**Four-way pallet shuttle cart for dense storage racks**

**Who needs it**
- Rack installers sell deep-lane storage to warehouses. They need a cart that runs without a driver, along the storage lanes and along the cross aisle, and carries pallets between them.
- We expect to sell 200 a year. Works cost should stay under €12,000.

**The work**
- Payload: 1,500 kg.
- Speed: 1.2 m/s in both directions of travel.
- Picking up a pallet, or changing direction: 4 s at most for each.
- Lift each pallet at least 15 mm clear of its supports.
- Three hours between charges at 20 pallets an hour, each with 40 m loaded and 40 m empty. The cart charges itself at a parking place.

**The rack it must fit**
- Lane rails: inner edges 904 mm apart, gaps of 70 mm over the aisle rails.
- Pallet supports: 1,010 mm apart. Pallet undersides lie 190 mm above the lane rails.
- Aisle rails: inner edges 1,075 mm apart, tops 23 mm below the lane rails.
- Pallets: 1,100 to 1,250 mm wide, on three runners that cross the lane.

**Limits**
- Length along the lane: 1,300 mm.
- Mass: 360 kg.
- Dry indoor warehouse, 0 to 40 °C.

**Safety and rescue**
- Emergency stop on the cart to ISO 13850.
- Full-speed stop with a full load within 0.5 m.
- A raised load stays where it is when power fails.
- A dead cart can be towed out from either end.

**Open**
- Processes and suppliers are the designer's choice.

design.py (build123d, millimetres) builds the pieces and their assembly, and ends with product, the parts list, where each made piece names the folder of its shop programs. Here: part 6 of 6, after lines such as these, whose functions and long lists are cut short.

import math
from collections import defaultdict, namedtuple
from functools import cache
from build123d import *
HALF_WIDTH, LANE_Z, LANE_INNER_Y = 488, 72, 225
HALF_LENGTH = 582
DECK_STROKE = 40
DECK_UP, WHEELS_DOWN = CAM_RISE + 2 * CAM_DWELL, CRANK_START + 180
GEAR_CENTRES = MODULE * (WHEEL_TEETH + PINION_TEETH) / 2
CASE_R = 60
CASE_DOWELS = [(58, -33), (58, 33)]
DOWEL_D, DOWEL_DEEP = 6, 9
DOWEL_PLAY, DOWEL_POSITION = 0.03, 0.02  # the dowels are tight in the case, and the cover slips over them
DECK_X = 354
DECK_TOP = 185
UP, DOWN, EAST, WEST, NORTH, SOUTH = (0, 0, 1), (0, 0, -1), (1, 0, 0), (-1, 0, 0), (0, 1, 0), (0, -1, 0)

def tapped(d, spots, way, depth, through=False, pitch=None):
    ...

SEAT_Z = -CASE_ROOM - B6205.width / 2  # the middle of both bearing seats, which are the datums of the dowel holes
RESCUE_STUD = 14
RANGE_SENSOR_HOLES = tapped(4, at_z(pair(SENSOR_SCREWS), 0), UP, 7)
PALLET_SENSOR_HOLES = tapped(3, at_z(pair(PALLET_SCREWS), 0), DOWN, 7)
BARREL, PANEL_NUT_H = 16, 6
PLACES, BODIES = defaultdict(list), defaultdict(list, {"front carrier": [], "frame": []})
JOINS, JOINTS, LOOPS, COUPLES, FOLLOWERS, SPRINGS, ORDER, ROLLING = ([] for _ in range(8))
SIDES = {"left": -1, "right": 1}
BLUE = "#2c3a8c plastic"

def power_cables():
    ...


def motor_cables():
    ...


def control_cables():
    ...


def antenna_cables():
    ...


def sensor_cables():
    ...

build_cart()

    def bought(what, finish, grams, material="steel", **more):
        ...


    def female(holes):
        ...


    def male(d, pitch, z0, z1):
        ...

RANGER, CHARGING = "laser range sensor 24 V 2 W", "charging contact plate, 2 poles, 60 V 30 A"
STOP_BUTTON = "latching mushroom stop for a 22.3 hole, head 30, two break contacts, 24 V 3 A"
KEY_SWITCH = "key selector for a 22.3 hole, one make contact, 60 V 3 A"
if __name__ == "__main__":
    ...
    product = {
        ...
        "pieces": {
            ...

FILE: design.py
            "Carrier grommet": bought("rubber grommet for a 20 mm hole, 8 mm panel", "black rubber", 2, "rubber"),
            "Wall grommet": bought("rubber grommet for a 14 mm hole, 9.5 mm panel", "black rubber", 1, "rubber"),
            "Range sensor": bought(RANGER, BLUE, 85, "ABS", threads=female(RANGE_SENSOR_HOLES)),
            "Range sensor window": bought(RANGER, "#3a2228 plastic", 2, "acrylic"),
            "Pallet sensor": bought("photoelectric sensor 24 V 0.5 W", BLUE, 20, "ABS", threads=female(PALLET_SENSOR_HOLES)),
            "State switch": bought("inductive proximity sensor M12 x 1, 4 mm range, 24 V 0.2 W", "chrome", 30, "brass",
                                   threads=male(12, 1.0, 0, -50)),
            "Stop button": bought(STOP_BUTTON, "red plastic", 23, "PA6", threads=male(22, 1.5, 0, 4 - BARREL)),
            "Stop button contacts": bought(STOP_BUTTON, "grey plastic", 28, "PA6"),
            "Key switch": bought(KEY_SWITCH, "black plastic", 36, "PA6", threads=male(22, 1.5, 0, 4 - BARREL)),
            "Key switch contacts": bought(KEY_SWITCH, "grey plastic", 20, "PA6"),
            "Rescue socket": bought("keyed panel socket M12 x 1, 2 poles, 60 V 4 A, with screw cap", "chrome", 18, "brass",
                                    threads=male(12, 1.0, 0, -RESCUE_STUD)),
            "Panel nut": bought("fixing ring M22 x 1.5", "grey plastic", 3, "PA6",
                                threads=female(tapped(22, [(0, 0, 0)], UP, PANEL_NUT_H, pitch=1.5))),
            "Battery": bought("lithium iron phosphate battery pack 51.2 V 30 Ah, 150 A peak, with protection board, thermistor and CAN",
                              "#30353c paint", 13500, "aluminium"),
            "Servo drive": bought("servo drive 48 V, 40 A, 110 A peak, CAN, quick stop, safe torque off", "#44484e paint", 650, "aluminium"),
            "Contactor": bought("DC contactor 80 V 150 A, coil 24 V 6 W", "black plastic", 330, "PA6-GF30"),
            "Precharge unit": bought("precharge unit 60 V with 47 ohm 50 W resistor, relay and contactor output, 24 V 1 W", "black plastic",
                                     110, "PA6-GF30"),
            "Code reader": bought("Data Matrix position reader with ring light, 0.2 mm, CAN, 24 V 5 W", "#2a2a2c plastic", 170, "PC"),
            "Main fuse": bought("slow fuse 80 V 60 A in a bolt-down holder", "black plastic", 90, "PA6-GF30"),
            "Control fuse": bought("blade fuse 80 V 5 A in a screw-down holder", "black plastic", 20, "PA6-GF30"),
            "Mounting rail": bought("mounting rail EN 60715 35 x 7.5 x 184", "zinc steel", 62),
            "Converter": bought("DC/DC converter 48 V to 24 V 120 W, fused, with rail clip", "#c8cacc paint", 480, "aluminium"),
            "Safety relay": bought("safety relay 24 V 2 W, two channels, two instant and two 1 s delayed contacts of 6 A, with rail clip",
                                   "yellow plastic", 190, "PC"),
            "Controller": bought("PLC 24 V 8 W, 16 inputs, 8 outputs, CAN and Ethernet, with rail clip", "#55585c plastic", 320, "PC"),
            "Radio": bought("wireless network client 2.4 and 5.8 GHz, 24 V 4 W, with rail clip", "#2f5d8a plastic", 260, "PC"),
            "Charging base": bought(CHARGING, "black plastic", 35, "PA6-GF30"), "Charging pad": bought(CHARGING, "brass", 36, "brass"),
        },
        "bodies": BODIES,
        "joins": JOINS,
        "joints": JOINTS,
        "loops": LOOPS,
        "couples": COUPLES,
        "followers": FOLLOWERS,
        "springs": SPRINGS,
        "tolerances": {**{half: {"general": "ISO 2768-mK", "datums": [[0, CASE_R - 2, 0], [0, 0, SEAT_Z], [GEAR_CENTRES, 0, SEAT_Z]],
                                 "features": [{"at": [x, y, -DOWEL_DEEP / 2], "size": "H7", "position": DOWEL_POSITION}
                                              for x, y in CASE_DOWELS]} for half in ("Gear case", "Gear cover")},
                       "together": [["Gear case", "Partition"]]},
        # Travel: 4.8 N m x 17 x 0.92 at the aisle shaft, 1.2 m/s on either wheel set; 1,800 kg ask 24 N m to roll, 83 at 0.5 m/s2.
        # Lift: 3.2 N m x 275 x 0.85 at the cams. The wheel change asks most: with 1,500 kg each aisle wheel bears 4.4 kN, 132 outside its
        # crank, and cocks the carrier on its post. At a friction of 0.10 to 0.15 in the bushes a crank pushes with 6.1 to 7.0 kN, and all
        # four ask 570 to 660 N m; at 0.20 it is 8.1 kN and 750 N m, for under a second. Each peak is the drive's torque limit.
        "drives": [{"joint": "travel", "by": ["Travel motor-1", "Travel motor rotor-1"], "rated": 75, "peak": 200, "speed": 1058,
                    "brake": True},
                   {"joint": "lift", "by": ["Lift motor-1", "Lift motor rotor-1"], "rated": 747, "peak": 900, "speed": 65, "brake": True}],
        "tools": [{"on": f"Deck strip-{k + 1}", "at": [side * DECK_X, 0, DECK_TOP], "payload_kg": 750}
                  for k, side in enumerate(SIDES.values())],
        "carries": [{"on": ["Deck strip-1", "Deck strip-2"], "newtons": 14700}],
        # On a floor only the aisle wheels touch. In a rack it also rolls along y on its lane wheels; there the aisle rail lies 23 lower
        # than the lane rail. The carriers dwell until the deck is up, so the flanges cross the aisle rail by 10. In the aisle the lane
        # wheels clear their rails by 18, and the carriers, their chain pans, the guide rollers and the charging contacts by 10
        "rolls": {"along": [1, 0, 0], "wheels": ROLLING, "driven_by": ROLLING[0][0]},
        # 48 V rail: battery, 51.2 V, 60 A slow fuse, contactor; 16 mm2 to the travel drive (37 A, 100 A peak), 10 mm2 to the lift drive
        # (25 A, 35 A peak); the two never run together. A 5 A fuse and 1 mm2 lead over the key switch to the converter.
        # The precharge unit fills the drives through 47 ohm (1.1 A), and closes the contactor when they have reached 90% of the battery.
        # 24 V rail: converter, 5 A, to the interface board, which feeds PLC, radio, safety relay and all thirteen sensors.
        # Stop rail: 24 V behind a 1.5 A fuse on the board; its plus and its minus each pass a delayed contact of the safety relay.
        # It alone feeds both brakes (0.5 A each, switched by the board), the contactor's coil and the drives' safe-torque-off inputs.
        # Each of the four stop buttons has a break contact in both channels of the safety relay; the board puts them in series.
        # The relay's instant contacts call the drives' quick stop, which halts 1,800 kg in
        # 0.65 s and 0.4 m; after 1 s the stop rail opens, and the brakes close on still shafts whatever PLC and transistors do.
        # Each motor has three single cores (travel 10 mm2, lift 6 mm2) and an encoder lead from its own drive.
        # Range sensors (6), pallet sensors (4) and state switches (3) each have a plug on the board, which hands them to the PLC by a ribbon.
        # The code reader, fed by the PLC, finds each crossing and pallet place from labels on the rack's cross members.
        # PLC, drives, reader and battery share one CAN line; the lead from drive to drive also carries quick stop and safe torque off.
        # A coax leads from each end plate's antenna to the radio.
        # With the key off, 24 V on any of the four rescue sockets opens the travel brake alone; a rod in the M6 thread near it tows.
        # The charging contacts go to the battery's protected charge input (15 A, 2.5 mm2), which is dead until a charger answers.
        # Leads are tied to the tray, the loom bars, the rear bulkhead and the carriers' posts; those on the board end in latching plugs.
        # Feeds, sensors, stop buttons, the relay's inputs, stop rail, rescue sockets and each brake have a plug of their own kind,
        # so no lead fits another circuit.
        # Plugs, lugs and cable ties are not drawn, and the ribbon is drawn round
        "cables": [*power_cables(), *motor_cables(), *control_cables(), *sensor_cables(), *antenna_cables()],
        "order": ORDER,
        "show": [{"move": {"travel": -360}, "seconds": 1.2}, {"move": {"lift": DECK_UP}, "seconds": 1.8},
                 {"move": {"lift": WHEELS_DOWN}, "seconds": 2}, {"move": {"travel": 180}, "seconds": 1.5}],
        "spec": {"size": [2 * HALF_WIDTH, 2 * HALF_LENGTH, DECK_TOP], "grams": 300000, "volts": 51.2, "watts": 1500,
                 "work": [{"drive": "lift", "by": "motor", "out": "left deck", "travel": DECK_STROKE, "newtons": 14700, "rated": 747000}]},
    }
